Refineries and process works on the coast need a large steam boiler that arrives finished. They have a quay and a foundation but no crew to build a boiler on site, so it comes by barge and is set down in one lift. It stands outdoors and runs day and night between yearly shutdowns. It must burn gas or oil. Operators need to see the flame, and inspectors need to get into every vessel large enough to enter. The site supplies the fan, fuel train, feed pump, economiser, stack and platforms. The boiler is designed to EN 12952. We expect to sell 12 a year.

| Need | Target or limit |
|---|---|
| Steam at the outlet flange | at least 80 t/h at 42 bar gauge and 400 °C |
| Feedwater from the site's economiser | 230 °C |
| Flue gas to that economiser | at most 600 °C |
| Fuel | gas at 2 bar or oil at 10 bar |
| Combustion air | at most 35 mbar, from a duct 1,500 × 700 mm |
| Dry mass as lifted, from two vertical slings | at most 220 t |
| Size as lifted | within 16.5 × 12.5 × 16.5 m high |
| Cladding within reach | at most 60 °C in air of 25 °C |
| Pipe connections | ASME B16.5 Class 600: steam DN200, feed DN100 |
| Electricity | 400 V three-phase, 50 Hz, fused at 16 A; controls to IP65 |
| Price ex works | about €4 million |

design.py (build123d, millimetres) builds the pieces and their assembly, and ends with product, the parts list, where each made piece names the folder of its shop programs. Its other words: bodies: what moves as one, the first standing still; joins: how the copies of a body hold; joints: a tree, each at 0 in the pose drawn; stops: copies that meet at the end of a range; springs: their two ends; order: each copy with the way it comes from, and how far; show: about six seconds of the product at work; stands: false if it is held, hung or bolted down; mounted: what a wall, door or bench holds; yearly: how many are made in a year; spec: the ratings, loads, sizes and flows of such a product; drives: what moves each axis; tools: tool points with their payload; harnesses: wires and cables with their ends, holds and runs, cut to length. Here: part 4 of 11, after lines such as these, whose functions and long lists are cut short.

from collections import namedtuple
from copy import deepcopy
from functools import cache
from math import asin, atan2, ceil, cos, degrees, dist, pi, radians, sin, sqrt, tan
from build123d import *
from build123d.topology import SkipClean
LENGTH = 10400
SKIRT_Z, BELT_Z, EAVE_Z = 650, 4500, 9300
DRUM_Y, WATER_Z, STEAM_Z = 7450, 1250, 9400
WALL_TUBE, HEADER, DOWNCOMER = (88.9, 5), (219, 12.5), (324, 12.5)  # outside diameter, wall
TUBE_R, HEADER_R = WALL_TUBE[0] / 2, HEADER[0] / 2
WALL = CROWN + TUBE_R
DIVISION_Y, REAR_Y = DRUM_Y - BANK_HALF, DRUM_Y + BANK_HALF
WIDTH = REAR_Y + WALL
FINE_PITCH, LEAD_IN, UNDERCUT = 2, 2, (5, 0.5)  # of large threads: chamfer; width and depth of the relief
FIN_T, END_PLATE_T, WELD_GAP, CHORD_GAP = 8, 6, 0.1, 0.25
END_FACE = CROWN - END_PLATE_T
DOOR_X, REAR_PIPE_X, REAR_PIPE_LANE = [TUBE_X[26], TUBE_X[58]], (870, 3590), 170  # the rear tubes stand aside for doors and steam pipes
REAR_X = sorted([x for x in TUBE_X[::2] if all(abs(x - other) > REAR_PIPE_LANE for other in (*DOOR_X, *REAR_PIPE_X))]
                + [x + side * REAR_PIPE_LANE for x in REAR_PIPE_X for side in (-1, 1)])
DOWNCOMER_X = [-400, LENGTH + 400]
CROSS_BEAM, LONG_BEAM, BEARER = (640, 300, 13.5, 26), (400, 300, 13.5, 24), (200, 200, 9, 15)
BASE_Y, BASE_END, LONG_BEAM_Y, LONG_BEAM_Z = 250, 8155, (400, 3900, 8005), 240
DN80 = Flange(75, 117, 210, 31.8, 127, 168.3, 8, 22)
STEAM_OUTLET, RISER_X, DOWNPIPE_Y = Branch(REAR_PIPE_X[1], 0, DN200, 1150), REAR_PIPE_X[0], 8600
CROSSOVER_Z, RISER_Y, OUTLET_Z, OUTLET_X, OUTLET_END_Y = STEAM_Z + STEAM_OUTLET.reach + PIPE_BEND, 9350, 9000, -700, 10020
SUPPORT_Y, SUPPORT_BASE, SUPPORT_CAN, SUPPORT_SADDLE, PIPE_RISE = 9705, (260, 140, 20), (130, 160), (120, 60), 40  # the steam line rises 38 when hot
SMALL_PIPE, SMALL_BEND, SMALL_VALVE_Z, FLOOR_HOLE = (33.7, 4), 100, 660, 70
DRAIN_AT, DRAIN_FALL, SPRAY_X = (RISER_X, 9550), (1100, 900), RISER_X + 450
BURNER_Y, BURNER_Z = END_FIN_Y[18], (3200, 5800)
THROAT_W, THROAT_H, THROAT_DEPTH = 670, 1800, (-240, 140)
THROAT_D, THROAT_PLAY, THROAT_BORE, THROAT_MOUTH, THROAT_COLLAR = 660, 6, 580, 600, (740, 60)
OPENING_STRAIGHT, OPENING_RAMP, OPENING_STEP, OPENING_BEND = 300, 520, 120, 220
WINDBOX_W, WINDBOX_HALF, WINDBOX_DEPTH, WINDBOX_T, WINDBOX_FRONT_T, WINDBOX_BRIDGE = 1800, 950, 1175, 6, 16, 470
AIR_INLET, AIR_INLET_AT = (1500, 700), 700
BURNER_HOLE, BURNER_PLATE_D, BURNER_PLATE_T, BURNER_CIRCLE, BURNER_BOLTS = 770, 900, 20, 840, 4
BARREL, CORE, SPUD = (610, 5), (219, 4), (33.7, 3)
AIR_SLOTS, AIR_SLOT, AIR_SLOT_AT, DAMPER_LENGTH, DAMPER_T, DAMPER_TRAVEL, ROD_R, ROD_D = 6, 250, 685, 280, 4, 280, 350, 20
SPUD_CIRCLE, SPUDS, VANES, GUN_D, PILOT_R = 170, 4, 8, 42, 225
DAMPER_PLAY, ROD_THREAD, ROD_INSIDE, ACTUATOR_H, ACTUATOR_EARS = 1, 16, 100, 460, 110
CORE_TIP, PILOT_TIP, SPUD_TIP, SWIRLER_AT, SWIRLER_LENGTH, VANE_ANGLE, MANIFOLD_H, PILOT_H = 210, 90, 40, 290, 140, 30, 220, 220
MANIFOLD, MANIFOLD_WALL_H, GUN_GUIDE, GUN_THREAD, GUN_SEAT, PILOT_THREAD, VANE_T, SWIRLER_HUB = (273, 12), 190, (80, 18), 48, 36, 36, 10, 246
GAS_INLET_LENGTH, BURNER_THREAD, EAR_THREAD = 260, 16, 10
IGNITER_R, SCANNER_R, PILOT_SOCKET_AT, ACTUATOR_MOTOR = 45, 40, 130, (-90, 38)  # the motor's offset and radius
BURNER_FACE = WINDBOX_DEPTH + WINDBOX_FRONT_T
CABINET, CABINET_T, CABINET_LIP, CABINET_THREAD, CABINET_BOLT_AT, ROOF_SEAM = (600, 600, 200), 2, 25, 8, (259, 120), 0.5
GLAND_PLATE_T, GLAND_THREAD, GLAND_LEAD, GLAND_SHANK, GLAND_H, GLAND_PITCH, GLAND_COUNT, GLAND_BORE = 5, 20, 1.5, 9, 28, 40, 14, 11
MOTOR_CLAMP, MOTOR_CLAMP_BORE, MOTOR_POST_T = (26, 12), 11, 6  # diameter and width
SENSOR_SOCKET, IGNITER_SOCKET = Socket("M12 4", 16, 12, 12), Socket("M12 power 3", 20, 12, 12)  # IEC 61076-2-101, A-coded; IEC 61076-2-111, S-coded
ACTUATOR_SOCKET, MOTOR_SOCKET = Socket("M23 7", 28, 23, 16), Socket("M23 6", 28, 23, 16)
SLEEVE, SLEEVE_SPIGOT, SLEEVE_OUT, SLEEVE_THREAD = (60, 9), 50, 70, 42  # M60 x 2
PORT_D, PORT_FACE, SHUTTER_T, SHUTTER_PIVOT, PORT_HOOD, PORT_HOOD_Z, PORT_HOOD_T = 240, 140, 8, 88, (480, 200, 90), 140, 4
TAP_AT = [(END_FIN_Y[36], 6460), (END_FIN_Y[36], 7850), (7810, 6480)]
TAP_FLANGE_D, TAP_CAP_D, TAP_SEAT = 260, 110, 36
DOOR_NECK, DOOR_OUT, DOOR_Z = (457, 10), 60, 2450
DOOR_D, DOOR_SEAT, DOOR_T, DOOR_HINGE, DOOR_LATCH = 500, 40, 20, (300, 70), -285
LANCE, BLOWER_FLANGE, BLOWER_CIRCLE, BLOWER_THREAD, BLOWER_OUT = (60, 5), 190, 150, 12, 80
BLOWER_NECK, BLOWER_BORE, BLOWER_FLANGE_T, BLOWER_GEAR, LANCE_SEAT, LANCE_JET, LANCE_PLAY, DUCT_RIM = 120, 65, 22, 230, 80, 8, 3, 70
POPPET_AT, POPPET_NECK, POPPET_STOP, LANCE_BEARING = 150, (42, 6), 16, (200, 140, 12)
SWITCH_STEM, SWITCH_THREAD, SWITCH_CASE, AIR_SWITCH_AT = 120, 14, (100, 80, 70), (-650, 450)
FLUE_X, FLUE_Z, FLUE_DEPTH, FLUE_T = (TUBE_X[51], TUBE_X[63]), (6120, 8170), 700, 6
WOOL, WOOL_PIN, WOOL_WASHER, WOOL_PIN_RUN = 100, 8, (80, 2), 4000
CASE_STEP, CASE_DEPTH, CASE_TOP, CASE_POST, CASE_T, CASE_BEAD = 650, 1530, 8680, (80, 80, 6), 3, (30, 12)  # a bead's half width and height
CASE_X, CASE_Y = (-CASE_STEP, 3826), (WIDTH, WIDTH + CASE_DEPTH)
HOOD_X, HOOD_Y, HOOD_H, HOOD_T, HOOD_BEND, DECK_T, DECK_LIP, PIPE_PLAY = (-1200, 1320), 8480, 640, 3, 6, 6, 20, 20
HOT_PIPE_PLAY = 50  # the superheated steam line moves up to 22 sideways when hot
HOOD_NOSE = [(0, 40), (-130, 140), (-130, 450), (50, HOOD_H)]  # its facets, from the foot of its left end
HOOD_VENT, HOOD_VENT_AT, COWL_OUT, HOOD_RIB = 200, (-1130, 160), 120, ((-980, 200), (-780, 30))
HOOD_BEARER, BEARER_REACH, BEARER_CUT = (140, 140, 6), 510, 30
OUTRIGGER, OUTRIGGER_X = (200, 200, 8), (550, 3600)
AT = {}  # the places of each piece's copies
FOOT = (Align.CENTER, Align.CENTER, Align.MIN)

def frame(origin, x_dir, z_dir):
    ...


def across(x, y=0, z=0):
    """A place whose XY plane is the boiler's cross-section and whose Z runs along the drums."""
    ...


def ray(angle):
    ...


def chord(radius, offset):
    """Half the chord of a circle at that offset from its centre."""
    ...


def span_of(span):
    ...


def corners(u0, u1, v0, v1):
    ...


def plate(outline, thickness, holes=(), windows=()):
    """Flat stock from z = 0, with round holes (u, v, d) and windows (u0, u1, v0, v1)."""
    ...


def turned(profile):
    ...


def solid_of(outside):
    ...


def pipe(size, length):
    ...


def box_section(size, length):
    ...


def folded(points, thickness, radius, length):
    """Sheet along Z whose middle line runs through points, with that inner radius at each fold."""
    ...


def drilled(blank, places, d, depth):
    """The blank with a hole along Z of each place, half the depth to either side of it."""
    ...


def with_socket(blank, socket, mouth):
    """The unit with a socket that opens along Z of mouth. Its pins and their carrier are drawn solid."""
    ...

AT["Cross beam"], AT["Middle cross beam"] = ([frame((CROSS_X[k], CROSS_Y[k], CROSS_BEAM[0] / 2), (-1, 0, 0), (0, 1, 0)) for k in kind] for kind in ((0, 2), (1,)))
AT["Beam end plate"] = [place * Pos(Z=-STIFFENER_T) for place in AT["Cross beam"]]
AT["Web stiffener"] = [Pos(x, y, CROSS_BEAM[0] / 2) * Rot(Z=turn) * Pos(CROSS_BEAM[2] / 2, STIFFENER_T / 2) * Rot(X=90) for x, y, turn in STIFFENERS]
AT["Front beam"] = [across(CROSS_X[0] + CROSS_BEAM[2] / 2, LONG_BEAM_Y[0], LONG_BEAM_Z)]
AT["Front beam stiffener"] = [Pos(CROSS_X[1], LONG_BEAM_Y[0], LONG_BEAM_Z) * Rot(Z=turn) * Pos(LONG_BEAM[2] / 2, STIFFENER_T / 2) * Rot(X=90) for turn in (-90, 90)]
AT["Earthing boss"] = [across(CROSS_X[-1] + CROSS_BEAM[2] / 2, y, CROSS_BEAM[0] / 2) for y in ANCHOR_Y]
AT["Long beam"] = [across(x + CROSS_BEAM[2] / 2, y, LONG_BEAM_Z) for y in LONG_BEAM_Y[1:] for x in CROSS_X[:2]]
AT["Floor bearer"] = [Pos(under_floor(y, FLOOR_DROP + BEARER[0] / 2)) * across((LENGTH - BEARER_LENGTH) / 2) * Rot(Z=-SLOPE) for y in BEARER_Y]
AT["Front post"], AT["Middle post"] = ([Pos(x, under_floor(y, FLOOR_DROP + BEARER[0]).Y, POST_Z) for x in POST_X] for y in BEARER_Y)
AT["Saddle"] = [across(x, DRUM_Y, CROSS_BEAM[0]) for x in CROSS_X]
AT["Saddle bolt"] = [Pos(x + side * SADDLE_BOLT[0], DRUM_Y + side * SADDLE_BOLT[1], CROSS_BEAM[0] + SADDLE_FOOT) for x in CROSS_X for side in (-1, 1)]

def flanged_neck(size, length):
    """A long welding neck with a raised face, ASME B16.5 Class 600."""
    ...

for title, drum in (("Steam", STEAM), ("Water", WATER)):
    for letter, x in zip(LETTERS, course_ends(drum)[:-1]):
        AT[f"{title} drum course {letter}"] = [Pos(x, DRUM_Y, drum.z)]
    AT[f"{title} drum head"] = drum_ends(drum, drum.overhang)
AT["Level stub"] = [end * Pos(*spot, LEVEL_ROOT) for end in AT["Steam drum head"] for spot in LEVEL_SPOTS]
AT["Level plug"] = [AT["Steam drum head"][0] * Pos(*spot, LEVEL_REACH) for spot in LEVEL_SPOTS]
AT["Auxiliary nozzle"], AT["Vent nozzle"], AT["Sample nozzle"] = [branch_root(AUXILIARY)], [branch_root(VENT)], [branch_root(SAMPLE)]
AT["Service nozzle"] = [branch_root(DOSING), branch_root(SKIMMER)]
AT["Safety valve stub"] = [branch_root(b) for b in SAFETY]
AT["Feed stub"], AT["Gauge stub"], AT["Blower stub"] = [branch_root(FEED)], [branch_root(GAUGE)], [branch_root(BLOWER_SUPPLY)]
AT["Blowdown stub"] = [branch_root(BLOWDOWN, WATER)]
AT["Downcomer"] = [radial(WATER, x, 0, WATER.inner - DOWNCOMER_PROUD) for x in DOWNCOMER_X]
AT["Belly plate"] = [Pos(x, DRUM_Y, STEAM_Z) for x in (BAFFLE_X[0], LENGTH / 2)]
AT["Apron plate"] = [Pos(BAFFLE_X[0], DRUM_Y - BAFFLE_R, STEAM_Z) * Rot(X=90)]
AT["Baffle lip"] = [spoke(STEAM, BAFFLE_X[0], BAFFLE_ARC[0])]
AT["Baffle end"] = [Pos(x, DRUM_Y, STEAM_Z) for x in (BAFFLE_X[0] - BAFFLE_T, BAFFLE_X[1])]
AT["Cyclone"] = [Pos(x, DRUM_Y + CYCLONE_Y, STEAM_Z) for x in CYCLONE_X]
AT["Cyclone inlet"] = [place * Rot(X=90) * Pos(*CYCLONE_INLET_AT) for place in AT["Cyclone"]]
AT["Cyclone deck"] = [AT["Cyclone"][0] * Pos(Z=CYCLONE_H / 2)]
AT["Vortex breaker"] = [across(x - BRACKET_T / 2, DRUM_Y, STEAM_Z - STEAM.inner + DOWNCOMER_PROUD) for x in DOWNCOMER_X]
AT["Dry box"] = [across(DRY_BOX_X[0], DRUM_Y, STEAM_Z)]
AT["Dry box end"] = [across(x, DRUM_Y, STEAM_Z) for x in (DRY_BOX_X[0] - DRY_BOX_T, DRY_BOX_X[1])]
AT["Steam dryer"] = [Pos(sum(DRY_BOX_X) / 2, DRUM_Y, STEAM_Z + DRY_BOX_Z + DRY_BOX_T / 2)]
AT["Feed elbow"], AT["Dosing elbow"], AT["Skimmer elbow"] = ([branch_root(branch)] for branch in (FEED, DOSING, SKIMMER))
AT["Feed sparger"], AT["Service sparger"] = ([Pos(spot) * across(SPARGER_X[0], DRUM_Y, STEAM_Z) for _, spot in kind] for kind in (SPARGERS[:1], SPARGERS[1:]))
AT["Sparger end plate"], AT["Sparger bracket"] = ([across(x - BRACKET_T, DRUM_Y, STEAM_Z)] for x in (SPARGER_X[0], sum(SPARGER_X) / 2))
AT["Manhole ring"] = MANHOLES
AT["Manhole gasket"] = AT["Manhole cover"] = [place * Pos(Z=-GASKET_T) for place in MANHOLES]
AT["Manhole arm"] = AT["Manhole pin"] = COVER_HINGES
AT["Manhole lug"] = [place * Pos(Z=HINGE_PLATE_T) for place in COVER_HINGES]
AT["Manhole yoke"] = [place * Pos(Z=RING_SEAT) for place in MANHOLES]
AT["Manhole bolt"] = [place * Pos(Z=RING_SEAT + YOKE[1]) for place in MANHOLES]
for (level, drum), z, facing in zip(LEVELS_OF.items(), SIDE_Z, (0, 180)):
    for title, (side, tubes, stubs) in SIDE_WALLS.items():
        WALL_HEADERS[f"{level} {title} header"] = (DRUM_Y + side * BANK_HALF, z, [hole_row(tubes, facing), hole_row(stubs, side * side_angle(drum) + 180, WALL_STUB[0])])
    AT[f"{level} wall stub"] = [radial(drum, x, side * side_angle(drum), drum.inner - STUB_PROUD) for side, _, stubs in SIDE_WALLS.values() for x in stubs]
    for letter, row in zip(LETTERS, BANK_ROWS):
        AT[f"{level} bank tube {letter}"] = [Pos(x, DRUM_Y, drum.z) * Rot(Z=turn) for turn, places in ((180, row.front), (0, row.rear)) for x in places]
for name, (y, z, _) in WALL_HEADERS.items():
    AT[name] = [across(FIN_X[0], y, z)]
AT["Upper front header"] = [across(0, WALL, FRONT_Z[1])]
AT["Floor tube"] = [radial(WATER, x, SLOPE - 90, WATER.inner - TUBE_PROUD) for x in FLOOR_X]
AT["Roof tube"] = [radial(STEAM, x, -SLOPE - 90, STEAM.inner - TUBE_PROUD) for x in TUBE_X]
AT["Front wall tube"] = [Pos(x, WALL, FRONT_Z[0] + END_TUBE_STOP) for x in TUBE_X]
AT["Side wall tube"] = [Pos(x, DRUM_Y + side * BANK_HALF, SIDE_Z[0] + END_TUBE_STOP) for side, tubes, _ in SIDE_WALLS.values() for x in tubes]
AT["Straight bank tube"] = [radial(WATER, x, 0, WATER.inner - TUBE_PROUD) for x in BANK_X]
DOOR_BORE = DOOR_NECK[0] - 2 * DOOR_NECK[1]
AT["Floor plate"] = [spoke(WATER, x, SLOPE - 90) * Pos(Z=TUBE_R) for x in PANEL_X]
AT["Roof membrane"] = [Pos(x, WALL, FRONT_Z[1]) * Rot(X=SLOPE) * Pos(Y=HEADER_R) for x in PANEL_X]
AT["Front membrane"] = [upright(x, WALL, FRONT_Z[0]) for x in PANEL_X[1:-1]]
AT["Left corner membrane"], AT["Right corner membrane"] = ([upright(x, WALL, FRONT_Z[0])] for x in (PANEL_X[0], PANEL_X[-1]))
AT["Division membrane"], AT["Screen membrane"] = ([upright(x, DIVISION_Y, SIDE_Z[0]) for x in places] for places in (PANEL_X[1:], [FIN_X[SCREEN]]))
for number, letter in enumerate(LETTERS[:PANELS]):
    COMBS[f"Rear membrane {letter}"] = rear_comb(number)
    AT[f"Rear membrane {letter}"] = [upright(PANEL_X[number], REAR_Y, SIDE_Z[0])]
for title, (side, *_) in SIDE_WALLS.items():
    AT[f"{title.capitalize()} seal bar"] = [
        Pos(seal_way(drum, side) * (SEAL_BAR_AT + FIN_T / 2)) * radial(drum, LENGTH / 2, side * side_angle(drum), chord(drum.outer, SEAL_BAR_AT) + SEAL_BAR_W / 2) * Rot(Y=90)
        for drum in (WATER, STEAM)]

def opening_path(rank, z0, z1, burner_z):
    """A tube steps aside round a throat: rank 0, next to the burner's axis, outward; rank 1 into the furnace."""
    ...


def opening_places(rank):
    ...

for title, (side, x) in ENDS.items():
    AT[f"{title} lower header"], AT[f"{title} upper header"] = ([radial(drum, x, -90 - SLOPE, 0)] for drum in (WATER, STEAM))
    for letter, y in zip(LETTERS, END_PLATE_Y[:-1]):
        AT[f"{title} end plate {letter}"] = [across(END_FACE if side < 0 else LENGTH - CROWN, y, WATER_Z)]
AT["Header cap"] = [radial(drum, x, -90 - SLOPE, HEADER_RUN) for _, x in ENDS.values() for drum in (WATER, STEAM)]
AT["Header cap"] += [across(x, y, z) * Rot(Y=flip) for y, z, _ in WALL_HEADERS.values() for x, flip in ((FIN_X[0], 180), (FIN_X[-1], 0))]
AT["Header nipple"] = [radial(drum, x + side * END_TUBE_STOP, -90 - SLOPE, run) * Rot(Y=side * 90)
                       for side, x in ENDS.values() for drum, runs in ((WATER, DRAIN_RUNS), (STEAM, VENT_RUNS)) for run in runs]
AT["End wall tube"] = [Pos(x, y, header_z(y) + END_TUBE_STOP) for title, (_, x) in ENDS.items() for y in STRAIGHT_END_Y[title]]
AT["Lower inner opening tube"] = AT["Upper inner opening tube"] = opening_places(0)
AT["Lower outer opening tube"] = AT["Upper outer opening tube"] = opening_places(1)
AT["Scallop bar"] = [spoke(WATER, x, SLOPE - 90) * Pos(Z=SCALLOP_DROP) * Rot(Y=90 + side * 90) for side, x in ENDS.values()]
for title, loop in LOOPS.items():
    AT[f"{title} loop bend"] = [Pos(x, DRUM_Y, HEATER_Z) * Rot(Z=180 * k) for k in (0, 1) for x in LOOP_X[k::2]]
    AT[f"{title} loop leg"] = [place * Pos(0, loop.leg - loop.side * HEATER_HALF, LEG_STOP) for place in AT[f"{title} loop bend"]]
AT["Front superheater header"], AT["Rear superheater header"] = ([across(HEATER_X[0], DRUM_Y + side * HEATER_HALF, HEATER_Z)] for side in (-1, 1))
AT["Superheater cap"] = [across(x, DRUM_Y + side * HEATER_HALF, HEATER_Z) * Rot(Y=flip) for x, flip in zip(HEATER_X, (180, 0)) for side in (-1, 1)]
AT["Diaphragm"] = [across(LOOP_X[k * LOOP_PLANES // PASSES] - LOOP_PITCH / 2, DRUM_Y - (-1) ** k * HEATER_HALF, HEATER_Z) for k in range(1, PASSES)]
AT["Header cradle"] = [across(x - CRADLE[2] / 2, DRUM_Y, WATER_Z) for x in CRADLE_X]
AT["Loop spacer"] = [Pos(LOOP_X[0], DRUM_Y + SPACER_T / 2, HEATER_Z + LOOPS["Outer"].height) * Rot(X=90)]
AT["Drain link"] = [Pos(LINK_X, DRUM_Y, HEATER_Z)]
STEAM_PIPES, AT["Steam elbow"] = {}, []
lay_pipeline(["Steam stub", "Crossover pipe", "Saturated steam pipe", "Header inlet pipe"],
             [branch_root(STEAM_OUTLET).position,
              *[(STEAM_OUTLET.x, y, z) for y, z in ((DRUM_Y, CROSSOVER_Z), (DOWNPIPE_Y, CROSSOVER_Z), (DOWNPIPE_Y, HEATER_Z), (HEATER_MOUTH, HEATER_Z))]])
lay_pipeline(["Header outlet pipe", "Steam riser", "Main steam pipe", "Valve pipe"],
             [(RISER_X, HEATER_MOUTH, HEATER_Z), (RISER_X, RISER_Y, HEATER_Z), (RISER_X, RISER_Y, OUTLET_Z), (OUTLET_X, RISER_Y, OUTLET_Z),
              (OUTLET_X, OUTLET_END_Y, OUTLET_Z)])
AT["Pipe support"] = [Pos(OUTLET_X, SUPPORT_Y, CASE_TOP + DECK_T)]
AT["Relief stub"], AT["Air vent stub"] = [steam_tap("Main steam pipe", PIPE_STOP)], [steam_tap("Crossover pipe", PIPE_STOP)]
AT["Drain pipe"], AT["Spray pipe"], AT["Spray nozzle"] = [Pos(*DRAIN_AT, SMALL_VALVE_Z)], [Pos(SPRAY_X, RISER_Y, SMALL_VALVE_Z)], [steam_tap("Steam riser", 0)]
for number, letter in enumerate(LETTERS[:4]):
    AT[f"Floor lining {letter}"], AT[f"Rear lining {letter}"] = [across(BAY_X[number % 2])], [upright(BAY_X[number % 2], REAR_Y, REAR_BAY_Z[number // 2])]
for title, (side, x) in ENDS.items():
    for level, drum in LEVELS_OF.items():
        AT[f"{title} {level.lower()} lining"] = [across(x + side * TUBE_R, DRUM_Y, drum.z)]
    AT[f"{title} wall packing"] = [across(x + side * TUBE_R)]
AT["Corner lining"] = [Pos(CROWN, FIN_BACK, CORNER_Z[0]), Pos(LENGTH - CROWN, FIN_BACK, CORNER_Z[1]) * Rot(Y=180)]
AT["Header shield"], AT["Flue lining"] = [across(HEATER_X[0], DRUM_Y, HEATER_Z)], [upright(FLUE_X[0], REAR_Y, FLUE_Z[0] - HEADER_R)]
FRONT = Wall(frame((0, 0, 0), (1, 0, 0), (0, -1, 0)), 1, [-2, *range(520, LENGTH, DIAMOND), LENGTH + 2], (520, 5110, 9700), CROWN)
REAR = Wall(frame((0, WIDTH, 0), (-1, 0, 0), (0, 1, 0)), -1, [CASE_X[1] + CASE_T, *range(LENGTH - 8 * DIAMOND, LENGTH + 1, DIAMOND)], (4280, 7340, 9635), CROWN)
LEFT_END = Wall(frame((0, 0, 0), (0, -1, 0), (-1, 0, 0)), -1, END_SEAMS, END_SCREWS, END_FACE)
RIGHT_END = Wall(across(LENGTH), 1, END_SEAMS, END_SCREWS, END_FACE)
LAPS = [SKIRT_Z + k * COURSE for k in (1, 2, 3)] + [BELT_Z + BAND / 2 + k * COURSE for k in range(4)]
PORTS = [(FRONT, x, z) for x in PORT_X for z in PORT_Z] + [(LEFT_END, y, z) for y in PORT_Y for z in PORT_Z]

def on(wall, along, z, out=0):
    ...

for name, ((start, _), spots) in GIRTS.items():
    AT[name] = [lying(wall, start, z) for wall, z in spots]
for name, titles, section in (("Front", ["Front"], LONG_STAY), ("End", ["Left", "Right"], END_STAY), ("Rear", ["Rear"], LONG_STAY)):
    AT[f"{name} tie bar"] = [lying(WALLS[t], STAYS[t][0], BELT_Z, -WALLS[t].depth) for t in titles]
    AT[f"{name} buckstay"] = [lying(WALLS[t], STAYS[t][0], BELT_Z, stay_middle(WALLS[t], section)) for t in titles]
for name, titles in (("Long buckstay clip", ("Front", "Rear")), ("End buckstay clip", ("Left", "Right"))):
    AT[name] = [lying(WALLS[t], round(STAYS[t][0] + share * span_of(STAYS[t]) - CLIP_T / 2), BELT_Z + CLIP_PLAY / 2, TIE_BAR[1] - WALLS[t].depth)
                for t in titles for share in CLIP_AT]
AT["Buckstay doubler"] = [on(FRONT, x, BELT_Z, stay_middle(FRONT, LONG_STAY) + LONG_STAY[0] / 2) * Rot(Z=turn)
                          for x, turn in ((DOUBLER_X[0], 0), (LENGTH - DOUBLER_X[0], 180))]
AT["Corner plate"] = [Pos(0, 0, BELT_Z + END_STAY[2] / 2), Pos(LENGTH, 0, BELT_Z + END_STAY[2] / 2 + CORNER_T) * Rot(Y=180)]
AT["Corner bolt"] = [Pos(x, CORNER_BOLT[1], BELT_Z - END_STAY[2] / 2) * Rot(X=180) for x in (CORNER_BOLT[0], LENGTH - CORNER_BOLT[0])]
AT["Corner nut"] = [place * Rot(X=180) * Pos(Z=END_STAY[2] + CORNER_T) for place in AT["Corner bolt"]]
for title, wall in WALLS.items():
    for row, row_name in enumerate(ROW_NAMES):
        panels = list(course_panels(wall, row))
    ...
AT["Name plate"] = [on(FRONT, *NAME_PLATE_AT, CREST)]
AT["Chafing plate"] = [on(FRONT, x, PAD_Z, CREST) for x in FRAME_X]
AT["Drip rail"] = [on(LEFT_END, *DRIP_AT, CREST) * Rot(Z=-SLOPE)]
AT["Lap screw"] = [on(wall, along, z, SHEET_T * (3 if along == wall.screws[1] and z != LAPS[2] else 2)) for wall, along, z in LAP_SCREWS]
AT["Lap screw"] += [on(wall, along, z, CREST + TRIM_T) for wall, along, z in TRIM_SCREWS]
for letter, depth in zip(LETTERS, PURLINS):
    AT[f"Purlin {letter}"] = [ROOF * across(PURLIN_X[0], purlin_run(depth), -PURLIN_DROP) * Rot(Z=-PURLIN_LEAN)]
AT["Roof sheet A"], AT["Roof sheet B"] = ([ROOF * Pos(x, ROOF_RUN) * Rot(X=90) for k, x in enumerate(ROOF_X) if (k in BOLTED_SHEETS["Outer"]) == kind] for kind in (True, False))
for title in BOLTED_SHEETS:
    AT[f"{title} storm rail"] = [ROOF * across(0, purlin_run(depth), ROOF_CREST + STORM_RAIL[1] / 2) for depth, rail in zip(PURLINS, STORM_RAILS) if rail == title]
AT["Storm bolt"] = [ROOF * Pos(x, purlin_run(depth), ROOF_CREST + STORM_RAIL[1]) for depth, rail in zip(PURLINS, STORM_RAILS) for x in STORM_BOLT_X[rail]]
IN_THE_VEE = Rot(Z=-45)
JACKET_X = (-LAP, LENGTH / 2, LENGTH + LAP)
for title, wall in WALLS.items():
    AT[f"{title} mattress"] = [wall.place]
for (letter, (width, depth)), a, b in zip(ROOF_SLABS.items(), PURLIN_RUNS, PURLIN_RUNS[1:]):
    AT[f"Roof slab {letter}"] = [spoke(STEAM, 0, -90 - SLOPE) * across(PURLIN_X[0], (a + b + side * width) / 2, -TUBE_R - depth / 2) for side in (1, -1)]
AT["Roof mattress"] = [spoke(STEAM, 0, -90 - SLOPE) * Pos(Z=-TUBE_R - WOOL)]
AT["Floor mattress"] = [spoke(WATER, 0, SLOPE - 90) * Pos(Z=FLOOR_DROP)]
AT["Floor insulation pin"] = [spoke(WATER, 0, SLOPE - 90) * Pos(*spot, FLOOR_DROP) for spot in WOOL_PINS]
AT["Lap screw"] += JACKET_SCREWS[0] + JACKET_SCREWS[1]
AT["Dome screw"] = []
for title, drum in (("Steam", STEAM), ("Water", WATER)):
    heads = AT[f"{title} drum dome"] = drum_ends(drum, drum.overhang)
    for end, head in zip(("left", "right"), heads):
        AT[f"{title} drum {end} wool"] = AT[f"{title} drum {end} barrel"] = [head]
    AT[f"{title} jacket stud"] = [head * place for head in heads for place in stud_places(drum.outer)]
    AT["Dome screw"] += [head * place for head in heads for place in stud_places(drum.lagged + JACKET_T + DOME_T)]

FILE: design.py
AT["Drum top wool"], AT["Left drum jacket"], AT["Right drum jacket"] = ([Pos(x, DRUM_Y, STEAM_Z)] for x in (0, *JACKET_X[:2]))
AT["Downcomer wool"] = [Pos(x, DRUM_Y, WATER_Z) for x in DOWNCOMER_X]
AT["Downcomer casing"] = [place * Rot(Z=turn) * IN_THE_VEE.inverse() for turn in (0, 180) for place in AT["Downcomer wool"]]


# ---------------------------------------------------------------- Header casing, hood and flue

def make_outrigger():
    return box_section(OUTRIGGER, CASE_Y[1] - OUTRIGGER_Y)


def make_casing_floor():
    holes = [(x - CASE_X[0], y - WIDTH, FLOOR_HOLE) for x, y in (DRAIN_AT, (SPRAY_X, RISER_Y))]
    return plate(corners(0, span_of(CASE_X), 0, CASE_DEPTH), DECK_T, holes)


def make_casing_post():
    return box_section(CASE_POST, CASE_TOP - CASE_FOOT)


def step_folds():
    """The sheet of the step has a bead at each of the cladding's laps."""
    (half, rise), laps = CASE_BEAD, [z - CASE_FOOT for z in LAPS]
    line = [(0, 0), *[spot for v in laps for spot in ((v - half, 0), (v, rise), (v + half, 0))], (CASE_TOP - CASE_FOOT, 0)]
    return [(v, out + CASE_T / 2) for v, out in line], CASE_T, CASE_T, CASE_STEP - CASE_BEAD[1]


def make_step_casing_sheet():
    return folded(*step_folds())


def make_casing_sheet(width):
    return plate(corners(0, width, 0, CASE_TOP - CASE_FOOT), CASE_T)


def make_casing_mattress():
    length, half = span_of(CASE_X), CASE_POST[0] / 2
    posts = [(x - half, x + half, y - half, y + half) for x, y, _ in (place.position - Vector(CASE_X[0], WIDTH) for place in AT["Casing post"])]
    return plate(corners(0, length, 0, CASE_DEPTH), CASE_TOP - CASE_FOOT,
                 windows=[(WOOL, length - WOOL, WOOL, CASE_DEPTH - WOOL), (CASE_STEP, length - WOOL, 0, 2 * WOOL), *posts])


def make_casing_deck():
    left, right, back = -DECK_LIP, span_of(CASE_X) + DECK_LIP, CASE_DEPTH + DECK_LIP
    tip, step = HOOD_X[0] - CASE_X[0] - HOOD_T, HOOD_Y - WIDTH - HOOD_T
    holes = [(x - CASE_X[0], y - WIDTH, HEADER[0] + play) for x, y, play in ((STEAM_OUTLET.x, DOWNPIPE_Y, PIPE_PLAY), (RISER_X, RISER_Y, HOT_PIPE_PLAY))]
    return plate([(left, 2), (right, 2), (right, back), (tip, back), (tip, step), (left, step)], DECK_T, holes)


def make_hood():
    """Covers the main steam pipe; Z runs from its back to its front."""
    return drilled(folded(*HOOD_FOLDS), [HOOD_HOLE], DN80.neck + HOT_PIPE_PLAY, 2 * HOOD_T)


def make_hood_front():
    return plate(HOOD_LINE[::-1], HOOD_T, [(*HOOD_VENT_AT, HOOD_VENT)])


def make_hood_back():
    """Its notch lets the steam pipe rise."""
    with BuildPart() as part:
        with BuildSketch():
            Polygon(*HOOD_LINE[::-1], align=None)
            with Locations((OUTLET_X, 0)):
                SlotCenterToCenter(2 * (OUTLET_Z + PIPE_RISE - CASE_TOP - DECK_T), HEADER[0] + HOT_PIPE_PLAY, rotation=90, mode=Mode.SUBTRACT)
        extrude(amount=HOOD_T)
    return part.part


def make_hood_cowl():
    """Keeps the rain out of the hood's vent."""
    return folded(*COWL_FOLDS)


def make_hood_rib():
    length = round(dist(*HOOD_RIB))
    return plate([(0, 0), (length, 0), (length, COWL_OUT / 4), (0, COWL_OUT)], DECK_T)


def make_hood_bearer():
    """Carries the deck's overhang; its free end is cut back."""
    with BuildPart() as part:
        add(box_section(HOOD_BEARER, BEARER_REACH + HOOD_BEARER[1]))
        split(bisect_by=Plane((0, 0, BEARER_REACH), z_dir=ray(-BEARER_CUT)), keep=Keep.BOTTOM)
    return part.part


def make_flue_side():
    return plate(corners(0, FLUE_DEPTH, -FLUE_T, span_of(FLUE_Z) + FLUE_T), FLUE_T)


def make_flue_shelf():
    """Scalloped round the rear tubes."""
    return plate(corners(0, span_of(FLUE_X), 0, FLUE_DEPTH), FLUE_T, [(x - FLUE_X[0], -FIN_T / 2, WALL_TUBE[0] + 1) for x in REAR_X if x > FLUE_X[0]])


def duct_flange(width, height, thickness, hole):
    rim, columns, rows = DUCT_RIM / 2, round(width / 250), round(height / 250)
    spots = [(k * (width + DUCT_RIM) / columns - rim, v) for k in range(columns + 1) for v in (-rim, height + rim)]
    spots += [(u, k * (height + DUCT_RIM) / rows - rim) for k in range(1, rows) for u in (-rim, width + rim)]
    return plate(corners(-DUCT_RIM, width + DUCT_RIM, -DUCT_RIM, height + DUCT_RIM), thickness, [(*spot, hole) for spot in spots], [(0, width, 0, height)])


def make_flue_flange():
    return duct_flange(span_of(FLUE_X), span_of(FLUE_Z), 12, 18)


CASE_FOOT, CASE_BACK, HOOD_W = CROSS_BEAM[0] + DECK_T, span_of(CASE_X) // 2, CASE_Y[1] - HOOD_Y
HOOD_LINE = [(HOOD_X[0], 0), *[(HOOD_X[0] + u, v) for u, v in HOOD_NOSE], (HOOD_X[1], HOOD_H), (HOOD_X[1], 0)]
HOOD_FOLDS = (HOOD_LINE, HOOD_T, HOOD_BEND, HOOD_W)
COWL_FOLDS = ([(HOOD_VENT * u, HOOD_VENT * v) for u, v in ((-0.6, -0.5), (-0.6, 0.3), (-0.3, 0.6), (0.3, 0.6), (0.6, 0.3), (0.6, -0.5))], HOOD_T, HOOD_BEND, COWL_OUT)
HOOD_HOLE = Pos(AT["Relief stub"][0].position.X, HOOD_H, CASE_Y[1] - RISER_Y) * Rot(X=90)
OUTRIGGER_Y = LONG_BEAM_Y[-1] - LONG_BEAM[1] / 2
CASE_SHEETS = {  # where each copy begins, and the turn of its face from the front
    "Step casing sheet": [(CASE_X[0], WIDTH, 0)], "Side casing sheet": [(CASE_X[0], CASE_Y[1], -90), (CASE_X[1], WIDTH, 90)],
    "Back casing sheet": [(CASE_X[0] + k * CASE_BACK, CASE_Y[1], 180) for k in (1, 2)]}
AT["Outrigger"] = [Pos(x, OUTRIGGER_Y, CROSS_BEAM[0] - OUTRIGGER[1] / 2) * Rot(X=-90) for x in OUTRIGGER_X]
AT["Casing floor"], AT["Casing mattress"], AT["Casing deck"] = ([Pos(CASE_X[0], WIDTH, z)] for z in (CROSS_BEAM[0], CASE_FOOT, CASE_TOP))
AT["Casing post"] = [Pos(x, y, CASE_FOOT) * Rot(Z=turn) * Pos(CASE_POST[0] / 2, CASE_POST[0] / 2) for (x, y), turn in zip(corners(*CASE_X, *CASE_Y), (0, 90, 180, 270))]
AT["Casing post"] += [Pos(x, y, CASE_FOOT) * Rot(Z=turn) * Pos(Y=CASE_POST[0] / 2) for x, y, turn in ((-CASE_POST[0] / 2, WIDTH, 0), (sum(CASE_X) / 2, CASE_Y[1], 180))]
for name, spots in CASE_SHEETS.items():
    AT[name] = [Pos(x, y, CASE_FOOT) * Rot(Z=turn) * Rot(X=90) for x, y, turn in spots]
AT["Step casing sheet"][0] *= across(0)
HOOD = Pos(0, HOOD_Y, CASE_TOP + DECK_T) * Rot(X=90)
AT["Hood"], AT["Hood front"], AT["Hood back"] = [HOOD * Pos(Z=-HOOD_W)], [HOOD], [HOOD * Pos(Z=-HOOD_W - HOOD_T)]
AT["Hood cowl"] = [HOOD * Pos(*HOOD_VENT_AT, HOOD_T)]
AT["Hood rib"] = [HOOD * frame((*HOOD_RIB[0], HOOD_T), Vector(HOOD_RIB[1]) - Vector(HOOD_RIB[0]), (0, 0, 1)) * Rot(X=90)]
AT["Hood bearer"] = [frame((CASE_X[0] - CASE_T, HOOD_Y + HOOD_BEARER[0] / 2, CASE_TOP - HOOD_BEARER[1] / 2), (0, -1, 0), (-1, 0, 0))]
AT["Flue side"] = [across(x, REAR_Y + FIN_T / 2, FLUE_Z[0]) for x in (FLUE_X[0] - FLUE_T, FLUE_X[1])]
AT["Flue shelf"] = [Pos(FLUE_X[0], REAR_Y + FIN_T / 2, z) for z in (FLUE_Z[0] - FLUE_T, FLUE_Z[1])]
AT["Flue flange"] = [frame((FLUE_X[1], REAR_Y + FIN_T / 2 + FLUE_DEPTH, FLUE_Z[0]), (-1, 0, 0), (0, 1, 0))]


# ---------------------------------------------------------------- Windbox and burners

def make_windbox_side():
    """Notched to bridge the buckstay."""
    return plate(corners(0, WINDBOX_DEPTH, -WINDBOX_TOP - WINDBOX_T, WINDBOX_TOP + WINDBOX_T), WINDBOX_T,
                 windows=[(0, WINDBOX_BRIDGE, WINDBOX_T - WINDBOX_WAIST, WINDBOX_WAIST - WINDBOX_T)])


def bridge_folds():
    depth, half = WINDBOX_BRIDGE + WINDBOX_T / 2, WINDBOX_WAIST - WINDBOX_T / 2
    return [(0, -half), (depth, -half), (depth, half), (0, half)], WINDBOX_T, 1.5 * WINDBOX_T, WINDBOX_W


def make_windbox_bridge():
    return folded(*bridge_folds())


def make_windbox_shelf(inlet):
    window = (AIR_INLET_AT - AIR_INLET[1] / 2, AIR_INLET_AT + AIR_INLET[1] / 2, -AIR_INLET[0] / 2, AIR_INLET[0] / 2)
    return plate(corners(0, WINDBOX_DEPTH, -WINDBOX_W / 2, WINDBOX_W / 2), WINDBOX_T, windows=[window] * inlet)


def make_air_flange():
    return duct_flange(AIR_INLET[1], AIR_INLET[0], 20, BURNER_THREAD)  # M16


def make_windbox_front():
    with BuildPart() as part:
        Box(WINDBOX_W + 2 * WINDBOX_T, 2 * (WINDBOX_TOP + WINDBOX_T), WINDBOX_FRONT_T, align=FOOT)
        with Locations(*[(0, z - BELT_Z) for z in BURNER_Z]):
            Hole(BURNER_HOLE / 2)
            with Locations(*BURNER_BOLT_SPOTS):
                Hole(BURNER_THREAD / 2)  # M16
        with Locations(*CABINET_BOLT_SPOTS):
            Hole(CABINET_THREAD / 2)  # M8
        with Locations(AIR_SWITCH_AT):
            Hole(GLAND_THREAD / 2)  # M20 x 1.5
    return part.part


def make_seal_plate():
    """Closes the wall's opening, and carries the throat."""
    return plate(corners(-WINDBOX_W / 2, WINDBOX_W / 2, -WINDBOX_HALF, WINDBOX_HALF), WINDBOX_T, [(0, 0, THROAT_D + THROAT_PLAY)])


def make_burner_throat():
    """A precast ring; the burner's barrel keeps its collar on the seal plate."""
    back, seat, collar = THROAT_DEPTH[0], THROAT_DEPTH[1] + WINDBOX_T, THROAT_COLLAR[0] / 2
    return turned([(THROAT_MOUTH / 2, back), (THROAT_D / 2, back), (THROAT_D / 2, seat), (collar, seat), (collar, BARREL_START),
                   (THROAT_BORE / 2, BARREL_START), (THROAT_BORE / 2, 0)])


def throat_packing():
    """Refractory wool, packed round the tubes above and below a throat."""
    with BuildPart() as part:
        with Locations((0, 0, THROAT_DEPTH[0])):
            add(plate(corners(-THROAT_W / 2, THROAT_W / 2, OPENING_STRAIGHT / 3, THROAT_H / 2), span_of(THROAT_DEPTH), [(0, 0, THROAT_D)]))
        for rank in (0, 1):
            path = [Vector(spot) for spot in opening_path(rank, 0, BELT_Z, BURNER_Z[0])[3:]]
            for start, end, room in zip(path, path[1:], (2, 0)):
                with Locations(*[BURNERS[0].inverse() * place * frame((start + end) / 2, (0, 1, 0), end - start) for place in opening_places(rank)]):
                    Cylinder(TUBE_R + room, (end - start).length + WALL_TUBE[0], mode=Mode.SUBTRACT)
    return part.part


def make_burner_front():
    """Bedded on the windbox in sealing paste."""
    with BuildPart() as part:
        Cylinder(BURNER_PLATE_D / 2, BURNER_PLATE_T, align=FOOT)
        Hole(GUN_D / 2 + 1)
        with Locations(*BURNER_BOLT_SPOTS):
            Hole(BURNER_THREAD / 2 + 1)
        with Locations(*SPUD_SPOTS):
            Hole(SPUD[0] / 2 + WELD_GAP)
        with GridLocations(2 * PILOT_R, 0, 2, 1):
            Hole(PILOT_THREAD / 2)  # M36 x 2
        with Locations((0, ROD_R)):
            Hole(ROD_D / 2 + 1)
            with GridLocations(ACTUATOR_EARS, 0, 2, 1):
                Hole(EAR_THREAD / 2)  # M10
    return part.part


def make_burner_barrel():
    with BuildPart() as part:
        with Locations((0, 0, BARREL_START)):
            add(pipe(BARREL, BURNER_FACE - BARREL_START))
        with BuildSketch(Plane.XY.offset(AIR_SLOT_AT)), PolarLocations(0, AIR_SLOTS, 180 / AIR_SLOTS):
            Polygon((0, 0), *[(chord(BARREL[0], AIR_SLOT), side * AIR_SLOT) for side in (-1, 1)], align=None)
        extrude(amount=AIR_SLOT / 2, both=True, mode=Mode.SUBTRACT)
    return part.part


def make_air_damper():
    return pipe((2 * DAMPER_R, DAMPER_T), DAMPER_LENGTH)


def make_damper_lug():
    return plate([(-60, -70), (60, -70), (22, 24), (-22, 24)], 20, [(0, 0, ROD_THREAD), (0, -ROD_R, 2 * DAMPER_R)])


def make_core_pipe():
    return pipe(CORE, BURNER_FACE - CORE_TIP)

def make_swirler():
    with BuildPart() as part:
        with PolarLocations(0, VANES, 180 / VANES), Locations(Rot(X=VANE_ANGLE)):
            Box(BARREL[0] / 2, VANE_T, 2 * SWIRLER_LENGTH, align=(Align.MIN, Align.CENTER, Align.CENTER))
        Cylinder(BARREL[0] / 2 - 3 * BARREL[1], SWIRLER_LENGTH - 20, mode=Mode.INTERSECT)
        Cylinder(SWIRLER_HUB / 2, SWIRLER_LENGTH)
        Hole(CORE[0] / 2 + 2 * WELD_GAP)
    return part.part


def make_gas_spud():
    return pipe(SPUD, BURNER_FACE + BURNER_PLATE_T - SPUD_TIP)


def make_gas_manifold():
    """The wall of the ring chamber over the spuds."""
    return drilled(pipe(MANIFOLD, MANIFOLD_WALL_H), [GAS_INLET], DN80.neck + 2 * WELD_GAP, 90)


def make_manifold_lid():
    return pipe((MANIFOLD[0], (MANIFOLD[0] - GUN_GUIDE[0]) / 2 - 2 * WELD_GAP), BURNER_PLATE_T)


def make_gun_guide():
    """Leads through the gas chamber; the oil gun screws into its end, M48 x 2."""
    r, seat, (width, depth) = GUN_GUIDE[0] / 2, MANIFOLD_H - GUN_SEAT, UNDERCUT
    bore, thread = r - GUN_GUIDE[1], GUN_THREAD / 2
    return turned([(bore, 0), (r, 0), (r, MANIFOLD_H), (thread, MANIFOLD_H), (thread, seat), (thread + depth, seat), (thread + depth, seat - width), (bore, seat - width)])


def make_gas_inlet():
    return flanged_neck(DN80, GAS_INLET_LENGTH)


def make_oil_gun():
    reach = BURNER_FACE + BURNER_PLATE_T + MANIFOLD_H - SPUD_TIP
    with BuildPart() as part:
        add(turned([(0, -reach), (12, -reach), (GUN_D / 2, 20 - reach), (GUN_D / 2, -30), (24, -30), (24, 0), (45, 0), (45, 150), (16, 150), (16, 230), (0, 230)]))
        with Locations((0, 0, 90)):
            Cylinder(17, 200, rotation=(0, 90, 0))
        with Locations((0, 0, 210)):
            Cylinder(9, 180, rotation=(90, 0, 0))
    return part.part


def make_igniter():
    reach = BURNER_FACE + BURNER_PLATE_T - PILOT_TIP
    blank = turned([(0, -reach), (16, -reach), (16, -18), (18, -18), (18, 0), (28, 0), (28, 40), (IGNITER_R, 40), (IGNITER_R, PILOT_H), (0, PILOT_H)])
    return with_socket(blank, IGNITER_SOCKET, IGNITER_MOUTH)


def make_flame_scanner():
    blank = turned([(0, -18), (18, -18), (18, 0), (26, 0), (26, 70), (SCANNER_R, 70), (SCANNER_R, PILOT_H), (0, PILOT_H)])
    return with_socket(blank, SENSOR_SOCKET, SCANNER_MOUTH)


def make_damper_actuator():
    with BuildPart() as part:
        Box(ACTUATOR_EARS + 30, 80, 12, align=FOOT)
        Cylinder(35, ACTUATOR_H, align=FOOT)
        with Locations((-45, 0, ACTUATOR_H - 80)):
            Box(180, 90, 80, align=FOOT)
        with Locations((ACTUATOR_MOTOR[0], 0, ACTUATOR_H - 240)):
            Cylinder(ACTUATOR_MOTOR[1], 160, align=FOOT)
        Cylinder(ROD_D / 2 + 0.05, DAMPER_TRAVEL + ROD_INSIDE, align=FOOT, mode=Mode.SUBTRACT)
        with GridLocations(ACTUATOR_EARS, 0, 2, 1):
            Cylinder(11 / 2, 12, align=FOOT, mode=Mode.SUBTRACT)
    return with_socket(part.part, ACTUATOR_SOCKET, ACTUATOR_MOUTH)


def make_actuator_rod():
    length = BURNER_FACE + BURNER_PLATE_T + ROD_INSIDE - LUG_FACE
    return turned([(0, -18), (ROD_THREAD / 2, -18), (ROD_THREAD / 2, 0), (ROD_D / 2, 0), (ROD_D / 2, length), (0, length)])


WINDBOX_TOP, WINDBOX_WAIST = BURNER_Z[1] - BELT_Z + WINDBOX_HALF, BURNER_Z[1] - BELT_Z - WINDBOX_HALF
BARREL_START = THROAT_DEPTH[1] + WINDBOX_T + THROAT_COLLAR[1]
DAMPER_R, LUG_FACE = BARREL[0] / 2 + DAMPER_PLAY + DAMPER_T, AIR_SLOT_AT + DAMPER_LENGTH / 2 - 20
BURNER_BOLT_SPOTS = [Rot(Z=(k + 0.5) * 360 / BURNER_BOLTS) * Pos(BURNER_CIRCLE / 2) for k in range(BURNER_BOLTS)]
SPUD_SPOTS = [Rot(Z=(k + 0.5) * 360 / SPUDS) * Pos(SPUD_CIRCLE / 2) for k in range(SPUDS)]
GAS_INLET = Pos(0, -105, 110) * Rot(X=90)
IGNITER_MOUTH, SCANNER_MOUTH = (Pos(0, -r - socket.length, PILOT_SOCKET_AT) * Rot(X=90) for r, socket in ((IGNITER_R, IGNITER_SOCKET), (SCANNER_R, SENSOR_SOCKET)))
ACTUATOR_MOUTH = Pos(ACTUATOR_MOTOR[0] - ACTUATOR_MOTOR[1] - ACTUATOR_SOCKET.length, 0, ACTUATOR_H - 210) * Rot(Y=-90)
CABINET_BOLT_SPOTS = [Pos(u * CABINET_BOLT_AT[0], v * CABINET_BOLT_AT[1]) for u, v in corners(-1, 1, -1, 1)]
BURNERS = [on(RIGHT_END, BURNER_Y, z, -END_FACE) for z in BURNER_Z]
BURNER_FRONTS = [place * Pos(Z=BURNER_FACE + BURNER_PLATE_T) for place in BURNERS]
WINDBOX = Pos(LENGTH - END_FACE, BURNER_Y, BELT_Z)
BURNER_DECK = WINDBOX * across(BURNER_FACE)
AT["Windbox side"] = [WINDBOX * Pos(Y=y) * Rot(X=90) for y in (-WINDBOX_W / 2, WINDBOX_W / 2 + WINDBOX_T)]
AT["Windbox bridge"] = [WINDBOX * Pos(Y=WINDBOX_W / 2) * Rot(X=90)]
AT["Windbox floor"], AT["Windbox top"] = [WINDBOX * Pos(Z=-WINDBOX_TOP - WINDBOX_T)], [WINDBOX * Pos(Z=WINDBOX_TOP)]
AT["Air flange"] = [WINDBOX * Pos(AIR_INLET_AT - AIR_INLET[1] / 2, -AIR_INLET[0] / 2, WINDBOX_TOP + WINDBOX_T)]
AT["Windbox front"] = [WINDBOX * across(WINDBOX_DEPTH)]
AT["Burner throat"] = AT["Burner barrel"] = BURNERS
AT["Gas manifold"] = AT["Gun guide"] = BURNER_FRONTS
AT["Manifold lid"] = [place * Pos(Z=MANIFOLD_WALL_H) for place in BURNER_FRONTS]
for name, spots in {"Burner front": [Pos(Z=BURNER_FACE)], "Air damper": [Pos(Z=AIR_SLOT_AT - DAMPER_LENGTH / 2)], "Damper lug": [Pos(0, ROD_R, LUG_FACE - 20)],
                    "Actuator rod": [Pos(0, ROD_R, LUG_FACE)], "Core pipe": [Pos(Z=CORE_TIP)], "Swirler": [Pos(Z=SWIRLER_AT)],
                    "Seal plate": [Pos(Z=THROAT_DEPTH[1])], "Gas spud": [spot * Pos(Z=SPUD_TIP) for spot in SPUD_SPOTS]}.items():
    AT[name] = [place * spot for place in BURNERS for spot in spots]
for name, spots in {"Burner bolt": BURNER_BOLT_SPOTS, "Gas inlet": [GAS_INLET], "Oil gun": [Pos(Z=MANIFOLD_H)], "Igniter": [Pos(PILOT_R)], "Flame scanner": [Pos(-PILOT_R)],
                    "Damper actuator": [Pos(0, ROD_R)], "Actuator screw": [Pos(side * ACTUATOR_EARS / 2, ROD_R, 12) for side in (-1, 1)]}.items():
    AT[name] = [place * spot for place in BURNER_FRONTS for spot in spots]


# ---------------------------------------------------------------- Sight ports, taps and doors

def make_port_sleeve(depth):
    """Its spigot is welded into the wall that lies so deep behind the cladding."""
    r, spigot, length = SLEEVE[0] / 2, SLEEVE_SPIGOT / 2, depth + SLEEVE_OUT
    return turned([(r - SLEEVE[1], -END_PLATE_T), (spigot, -END_PLATE_T), (spigot, 0), (r, 0), (r, length - LEAD_IN), (r - LEAD_IN, length), (r - SLEEVE[1], length)])


def make_port_hood():
    with BuildPart() as part:
        with Locations(across(-PORT_HOOD[0] / 2)):
            add(folded(*PORT_HOOD_FOLDS))
        with BuildSketch():
            for side in (-1, 1):
                Polygon(*[(side * u, v) for u, v in PORT_HOOD_NECK], (side * PORT_HOOD[0] / 2, PORT_HOOD_NECK[0][1]), align=None)
            Circle(SLEEVE[0] / 2 + 2 * WELD_GAP)
        extrude(amount=PORT_HOOD_T, both=True, mode=Mode.SUBTRACT)
    return part.part


def make_sight_port():
    """Cast body with its glass, the shutter's pivot, and the purge air cock below."""
    r, seat = SLEEVE[0] / 2, SLEEVE_THREAD + 4
    with BuildPart() as part:
        add(turned([(r, 0), (50, 0), (50, PORT_FACE - 60), (PORT_D / 2, PORT_FACE - 35), (PORT_D / 2, PORT_FACE), (45, PORT_FACE), (45, PORT_FACE - 10),
                    (0, PORT_FACE - 10), (0, PORT_FACE - 22), (r - 4, PORT_FACE - 22), (r - 4, seat), (r, seat)]))
        with Locations(Pos(0, -40, 50) * Rot(X=90)):
            add(turned([(0, 0), (17, 0), (17, 190), (30, 190), (30, 270), (0, 270)]))
        with Locations((0, SHUTTER_PIVOT, PORT_FACE)):
            add(turned([(0, 0), (8, 0), (8, SHUTTER_T), (14, SHUTTER_T), (14, SHUTTER_T + 8), (0, SHUTTER_T + 8)]))
    return part.part


def make_port_shutter():
    with BuildPart() as part:
        with BuildSketch():
            Circle(62)
            with Locations((0, SHUTTER_PIVOT / 2)):
                SlotCenterToCenter(SHUTTER_PIVOT, 40, rotation=90)
            with Locations((0, SHUTTER_PIVOT)):
                Circle(8.05, mode=Mode.SUBTRACT)
        extrude(amount=SHUTTER_T)
        with Locations((0, -40, SHUTTER_T)):
            Cone(8, 13, 30, align=FOOT)
    return part.part


def tap_cap_outside(d):
    return [(45, -TAP_SEAT), (45, 10), (d / 2, 10), (d / 2, 35), (d / 2 - 5, 40)]


def make_tap_cap(d):
    """Blanks a draught tapping, M60 x 2."""
    r, (width, depth) = SLEEVE[0] / 2, UNDERCUT
    return turned([(r, -TAP_SEAT), *tap_cap_outside(d), (0, 40), (0, 0), (r + depth, 0), (r + depth, -width), (r, -width)])


def make_door_neck():
    return pipe(DOOR_NECK, FIN_FACE + DOOR_OUT)


def make_door_frame():
    with BuildPart() as part:
        add(pipe((DOOR_D + 20, (DOOR_D + 20 - DOOR_BORE) / 2), DOOR_SEAT))
        with Locations((DOOR_HINGE[0] - 20, 0), (DOOR_LATCH + 20, 0)):
            Box(100, 180, DOOR_SEAT, align=FOOT)
        with Locations((DOOR_HINGE[0], 0)), GridLocations(0, 150.4, 1, 2):
            Box(50, 30, DOOR_HINGE[1] + 25, align=FOOT)
        with Locations((DOOR_HINGE[0], 0, DOOR_HINGE[1])):
            Cylinder(10, 190, rotation=(90, 0, 0))
        with Locations((DOOR_LATCH, 0, DOOR_SEAT)):
            add(turned([(0, 0), (22, 0), (22, DOOR_T), (10, DOOR_T), (10, DOOR_T + 20), (18, DOOR_T + 20), (18, DOOR_T + 32), (0, DOOR_T + 32)]))
    return part.part


def make_door_leaf():
    """With its refractory plug."""
    with BuildPart() as part:
        with Locations((0, 0, DOOR_SEAT)):
            add(turned([(0, -90), (DOOR_BORE / 2 - 45, -90), (DOOR_BORE / 2 - 8, 0), (DOOR_D / 2, 0), (DOOR_D / 2, DOOR_T), (190, DOOR_T), (150, DOOR_T + 20), (0, DOOR_T + 20)]))
        with BuildSketch(Plane.XZ):
            with Locations((DOOR_HINGE[0] - 75, DOOR_HINGE[1])):
                SlotCenterToCenter(150, 44)
            with Locations(DOOR_HINGE):
                Circle(10.1, mode=Mode.SUBTRACT)
        extrude(amount=60, both=True)
        with Locations((-100, 0, DOOR_SEAT + DOOR_T + 20)):
            Box(20, 160, 60, align=FOOT)
            Box(20, 120, 42, align=FOOT, mode=Mode.SUBTRACT)
    return part.part


def make_door_latch():
    with BuildPart() as part:
        with BuildSketch():
            with Locations((35, 0)):
                SlotCenterToCenter(70, 44)
            with Locations((-80, 0)):
                SlotCenterToCenter(160, 26)
            Circle(10.1, mode=Mode.SUBTRACT)
        extrude(amount=20)
    return part.part


PORT_HOOD_NECK = [(55, -60), (55, 40), (PORT_HOOD[0] / 2, PORT_HOOD_Z - 25)]
PORT_HOOD_FOLDS = ([(PORT_HOOD_NECK[0][1], -PORT_HOOD_T / 2), (PORT_HOOD_Z, -PORT_HOOD_T / 2), (PORT_HOOD_Z + PORT_HOOD[2], PORT_HOOD[1])],
                   PORT_HOOD_T, 2 * PORT_HOOD_T, PORT_HOOD[0])
FIN_FACE = WALL - FIN_T / 2
DOORS = [on(REAR, x, DOOR_Z, DOOR_OUT) * Rot(Z=180) for x in DOOR_X]
AT["Front port sleeve"] = [on(wall, along, z, -FIN_FACE) for wall, along, z in PORTS if wall is FRONT]
AT["End port sleeve"] = [on(LEFT_END, y, z, -END_FACE) for y, z in [(along, z) for wall, along, z in PORTS if wall is LEFT_END] + TAP_AT]
AT["Port hood"] = AT["Sight port"] = [on(*port, SLEEVE_OUT - SLEEVE_THREAD) for port in PORTS]
AT["Port shutter"] = [place * Pos(Z=PORT_FACE) for place in AT["Sight port"]]
AT["Tap flange"], AT["Tap cap"] = ([on(LEFT_END, y, z, SLEEVE_OUT) for y, z in taps] for taps in (TAP_AT[:1], TAP_AT[1:]))
AT["Door neck"] = [on(REAR, x, DOOR_Z, -FIN_FACE) for x in DOOR_X]
AT["Door frame"] = AT["Door leaf"] = DOORS
AT["Door latch"] = [place * Pos(DOOR_LATCH, 0, DOOR_SEAT + DOOR_T) for place in DOORS]


# ---------------------------------------------------------------- Soot blowers

def make_blower_sleeve():
    bore, rim, root = BLOWER_BORE / 2, BLOWER_FLANGE / 2, -END_FACE - BLOWER_OUT
    blank = turned([(bore, root), (BLOWER_NECK / 2, root), (BLOWER_NECK / 2, -BLOWER_FLANGE_T), (rim, -BLOWER_FLANGE_T), (rim, 0), (bore, 0)])
    return drilled(blank, BLOWER_SPOTS, BLOWER_THREAD, 2 * BLOWER_FLANGE_T)  # M12


def make_blower_head():
    """Gland housing, poppet valve with its welding neck, worm gearbox, and motor with terminal box and cable clamp. A gallery leads the steam round the spindle."""
    with BuildPart() as part:
        Cylinder(BLOWER_FLANGE / 2, 20, align=FOOT)
        with Locations(*BLOWER_SPOTS):
            Hole(13.5 / 2)
        Cylinder(58, BLOWER_GEAR, align=FOOT)
        with Locations(POPPET):
            add(solid_of([(52, 0), (52, 170), (POPPET_NECK[0] / 2, 220), (POPPET_NECK[0] / 2, POPPET_REACH)]))
        with Locations((0, 0, BLOWER_GEAR)):
            Box(220, 240, 150, align=FOOT)
        with Locations(BLOWER_MOTOR):
            add(turned([(0, -260), (80, -260), (80, -248), (64, -248), (64, -60), (68, -60), (68, -10), (58, 0), (0, 0)]))
        with Locations(MOTOR_BOX_AT):
            Box(*MOTOR_BOX)
        with Locations(MOTOR_CLAMP_AT):
            Box(MOTOR_POST_T, MOTOR_CLAMP_AT.position.Y - BLOWER_CIRCLE / 2, MOTOR_CLAMP[1], align=(Align.CENTER, Align.MAX, Align.CENTER))
            Cylinder(MOTOR_CLAMP[0] / 2, MOTOR_CLAMP[1])
            Cylinder(MOTOR_CLAMP_BORE / 2, MOTOR_CLAMP[1], mode=Mode.SUBTRACT)
        add(blower_spindle(0.05), mode=Mode.SUBTRACT)
        with Locations((0, 0, POPPET_AT)):
            Cylinder(50, POPPET_NECK[0], mode=Mode.SUBTRACT)
        with Locations(POPPET):
            Cylinder(POPPET_BORE / 2, POPPET_REACH, align=FOOT, mode=Mode.SUBTRACT)
        Cylinder(LANCE[0] / 2 + 2, 20, align=FOOT, mode=Mode.SUBTRACT)
    return with_socket(part.part, MOTOR_SOCKET, MOTOR_MOUTH)


def blower_spindle(play):
    shoulder, end = POPPET_AT + 50 + play, BLOWER_GEAR + 175
    return solid_of([(40 + play, 20 - play), (40 + play, shoulder), (20 + play, shoulder), (20 + play, end)])


def make_blower_spindle():
    """Takes the lance by its thread, and turns only the way that tightens it; a pointer shows the nozzles' way."""
    with BuildPart() as part:
        add(blower_spindle(0))
        Cylinder(LANCE[0] / 2, LANCE_SEAT, align=FOOT, mode=Mode.SUBTRACT)
        Cylinder(LANCE[0] / 2 - LANCE[1], POPPET_AT + POPPET_BORE, align=FOOT, mode=Mode.SUBTRACT)
        with Locations(POPPET):
            Hole(POPPET_BORE / 2)
        with BuildSketch(Plane.XY.offset(BLOWER_GEAR + 160)):
            Polygon((-32, -32), (32, -32), (32, 20), (0, 100), (-32, 20), align=None)
        extrude(amount=10)
    return part.part


def make_blower_lance():
    return drilled(pipe(LANCE, LANCE_LENGTH), [Pos(spot) * Rot(X=90) for spot in LANCE_JETS], LANCE_JET, 4 * LANCE[1])
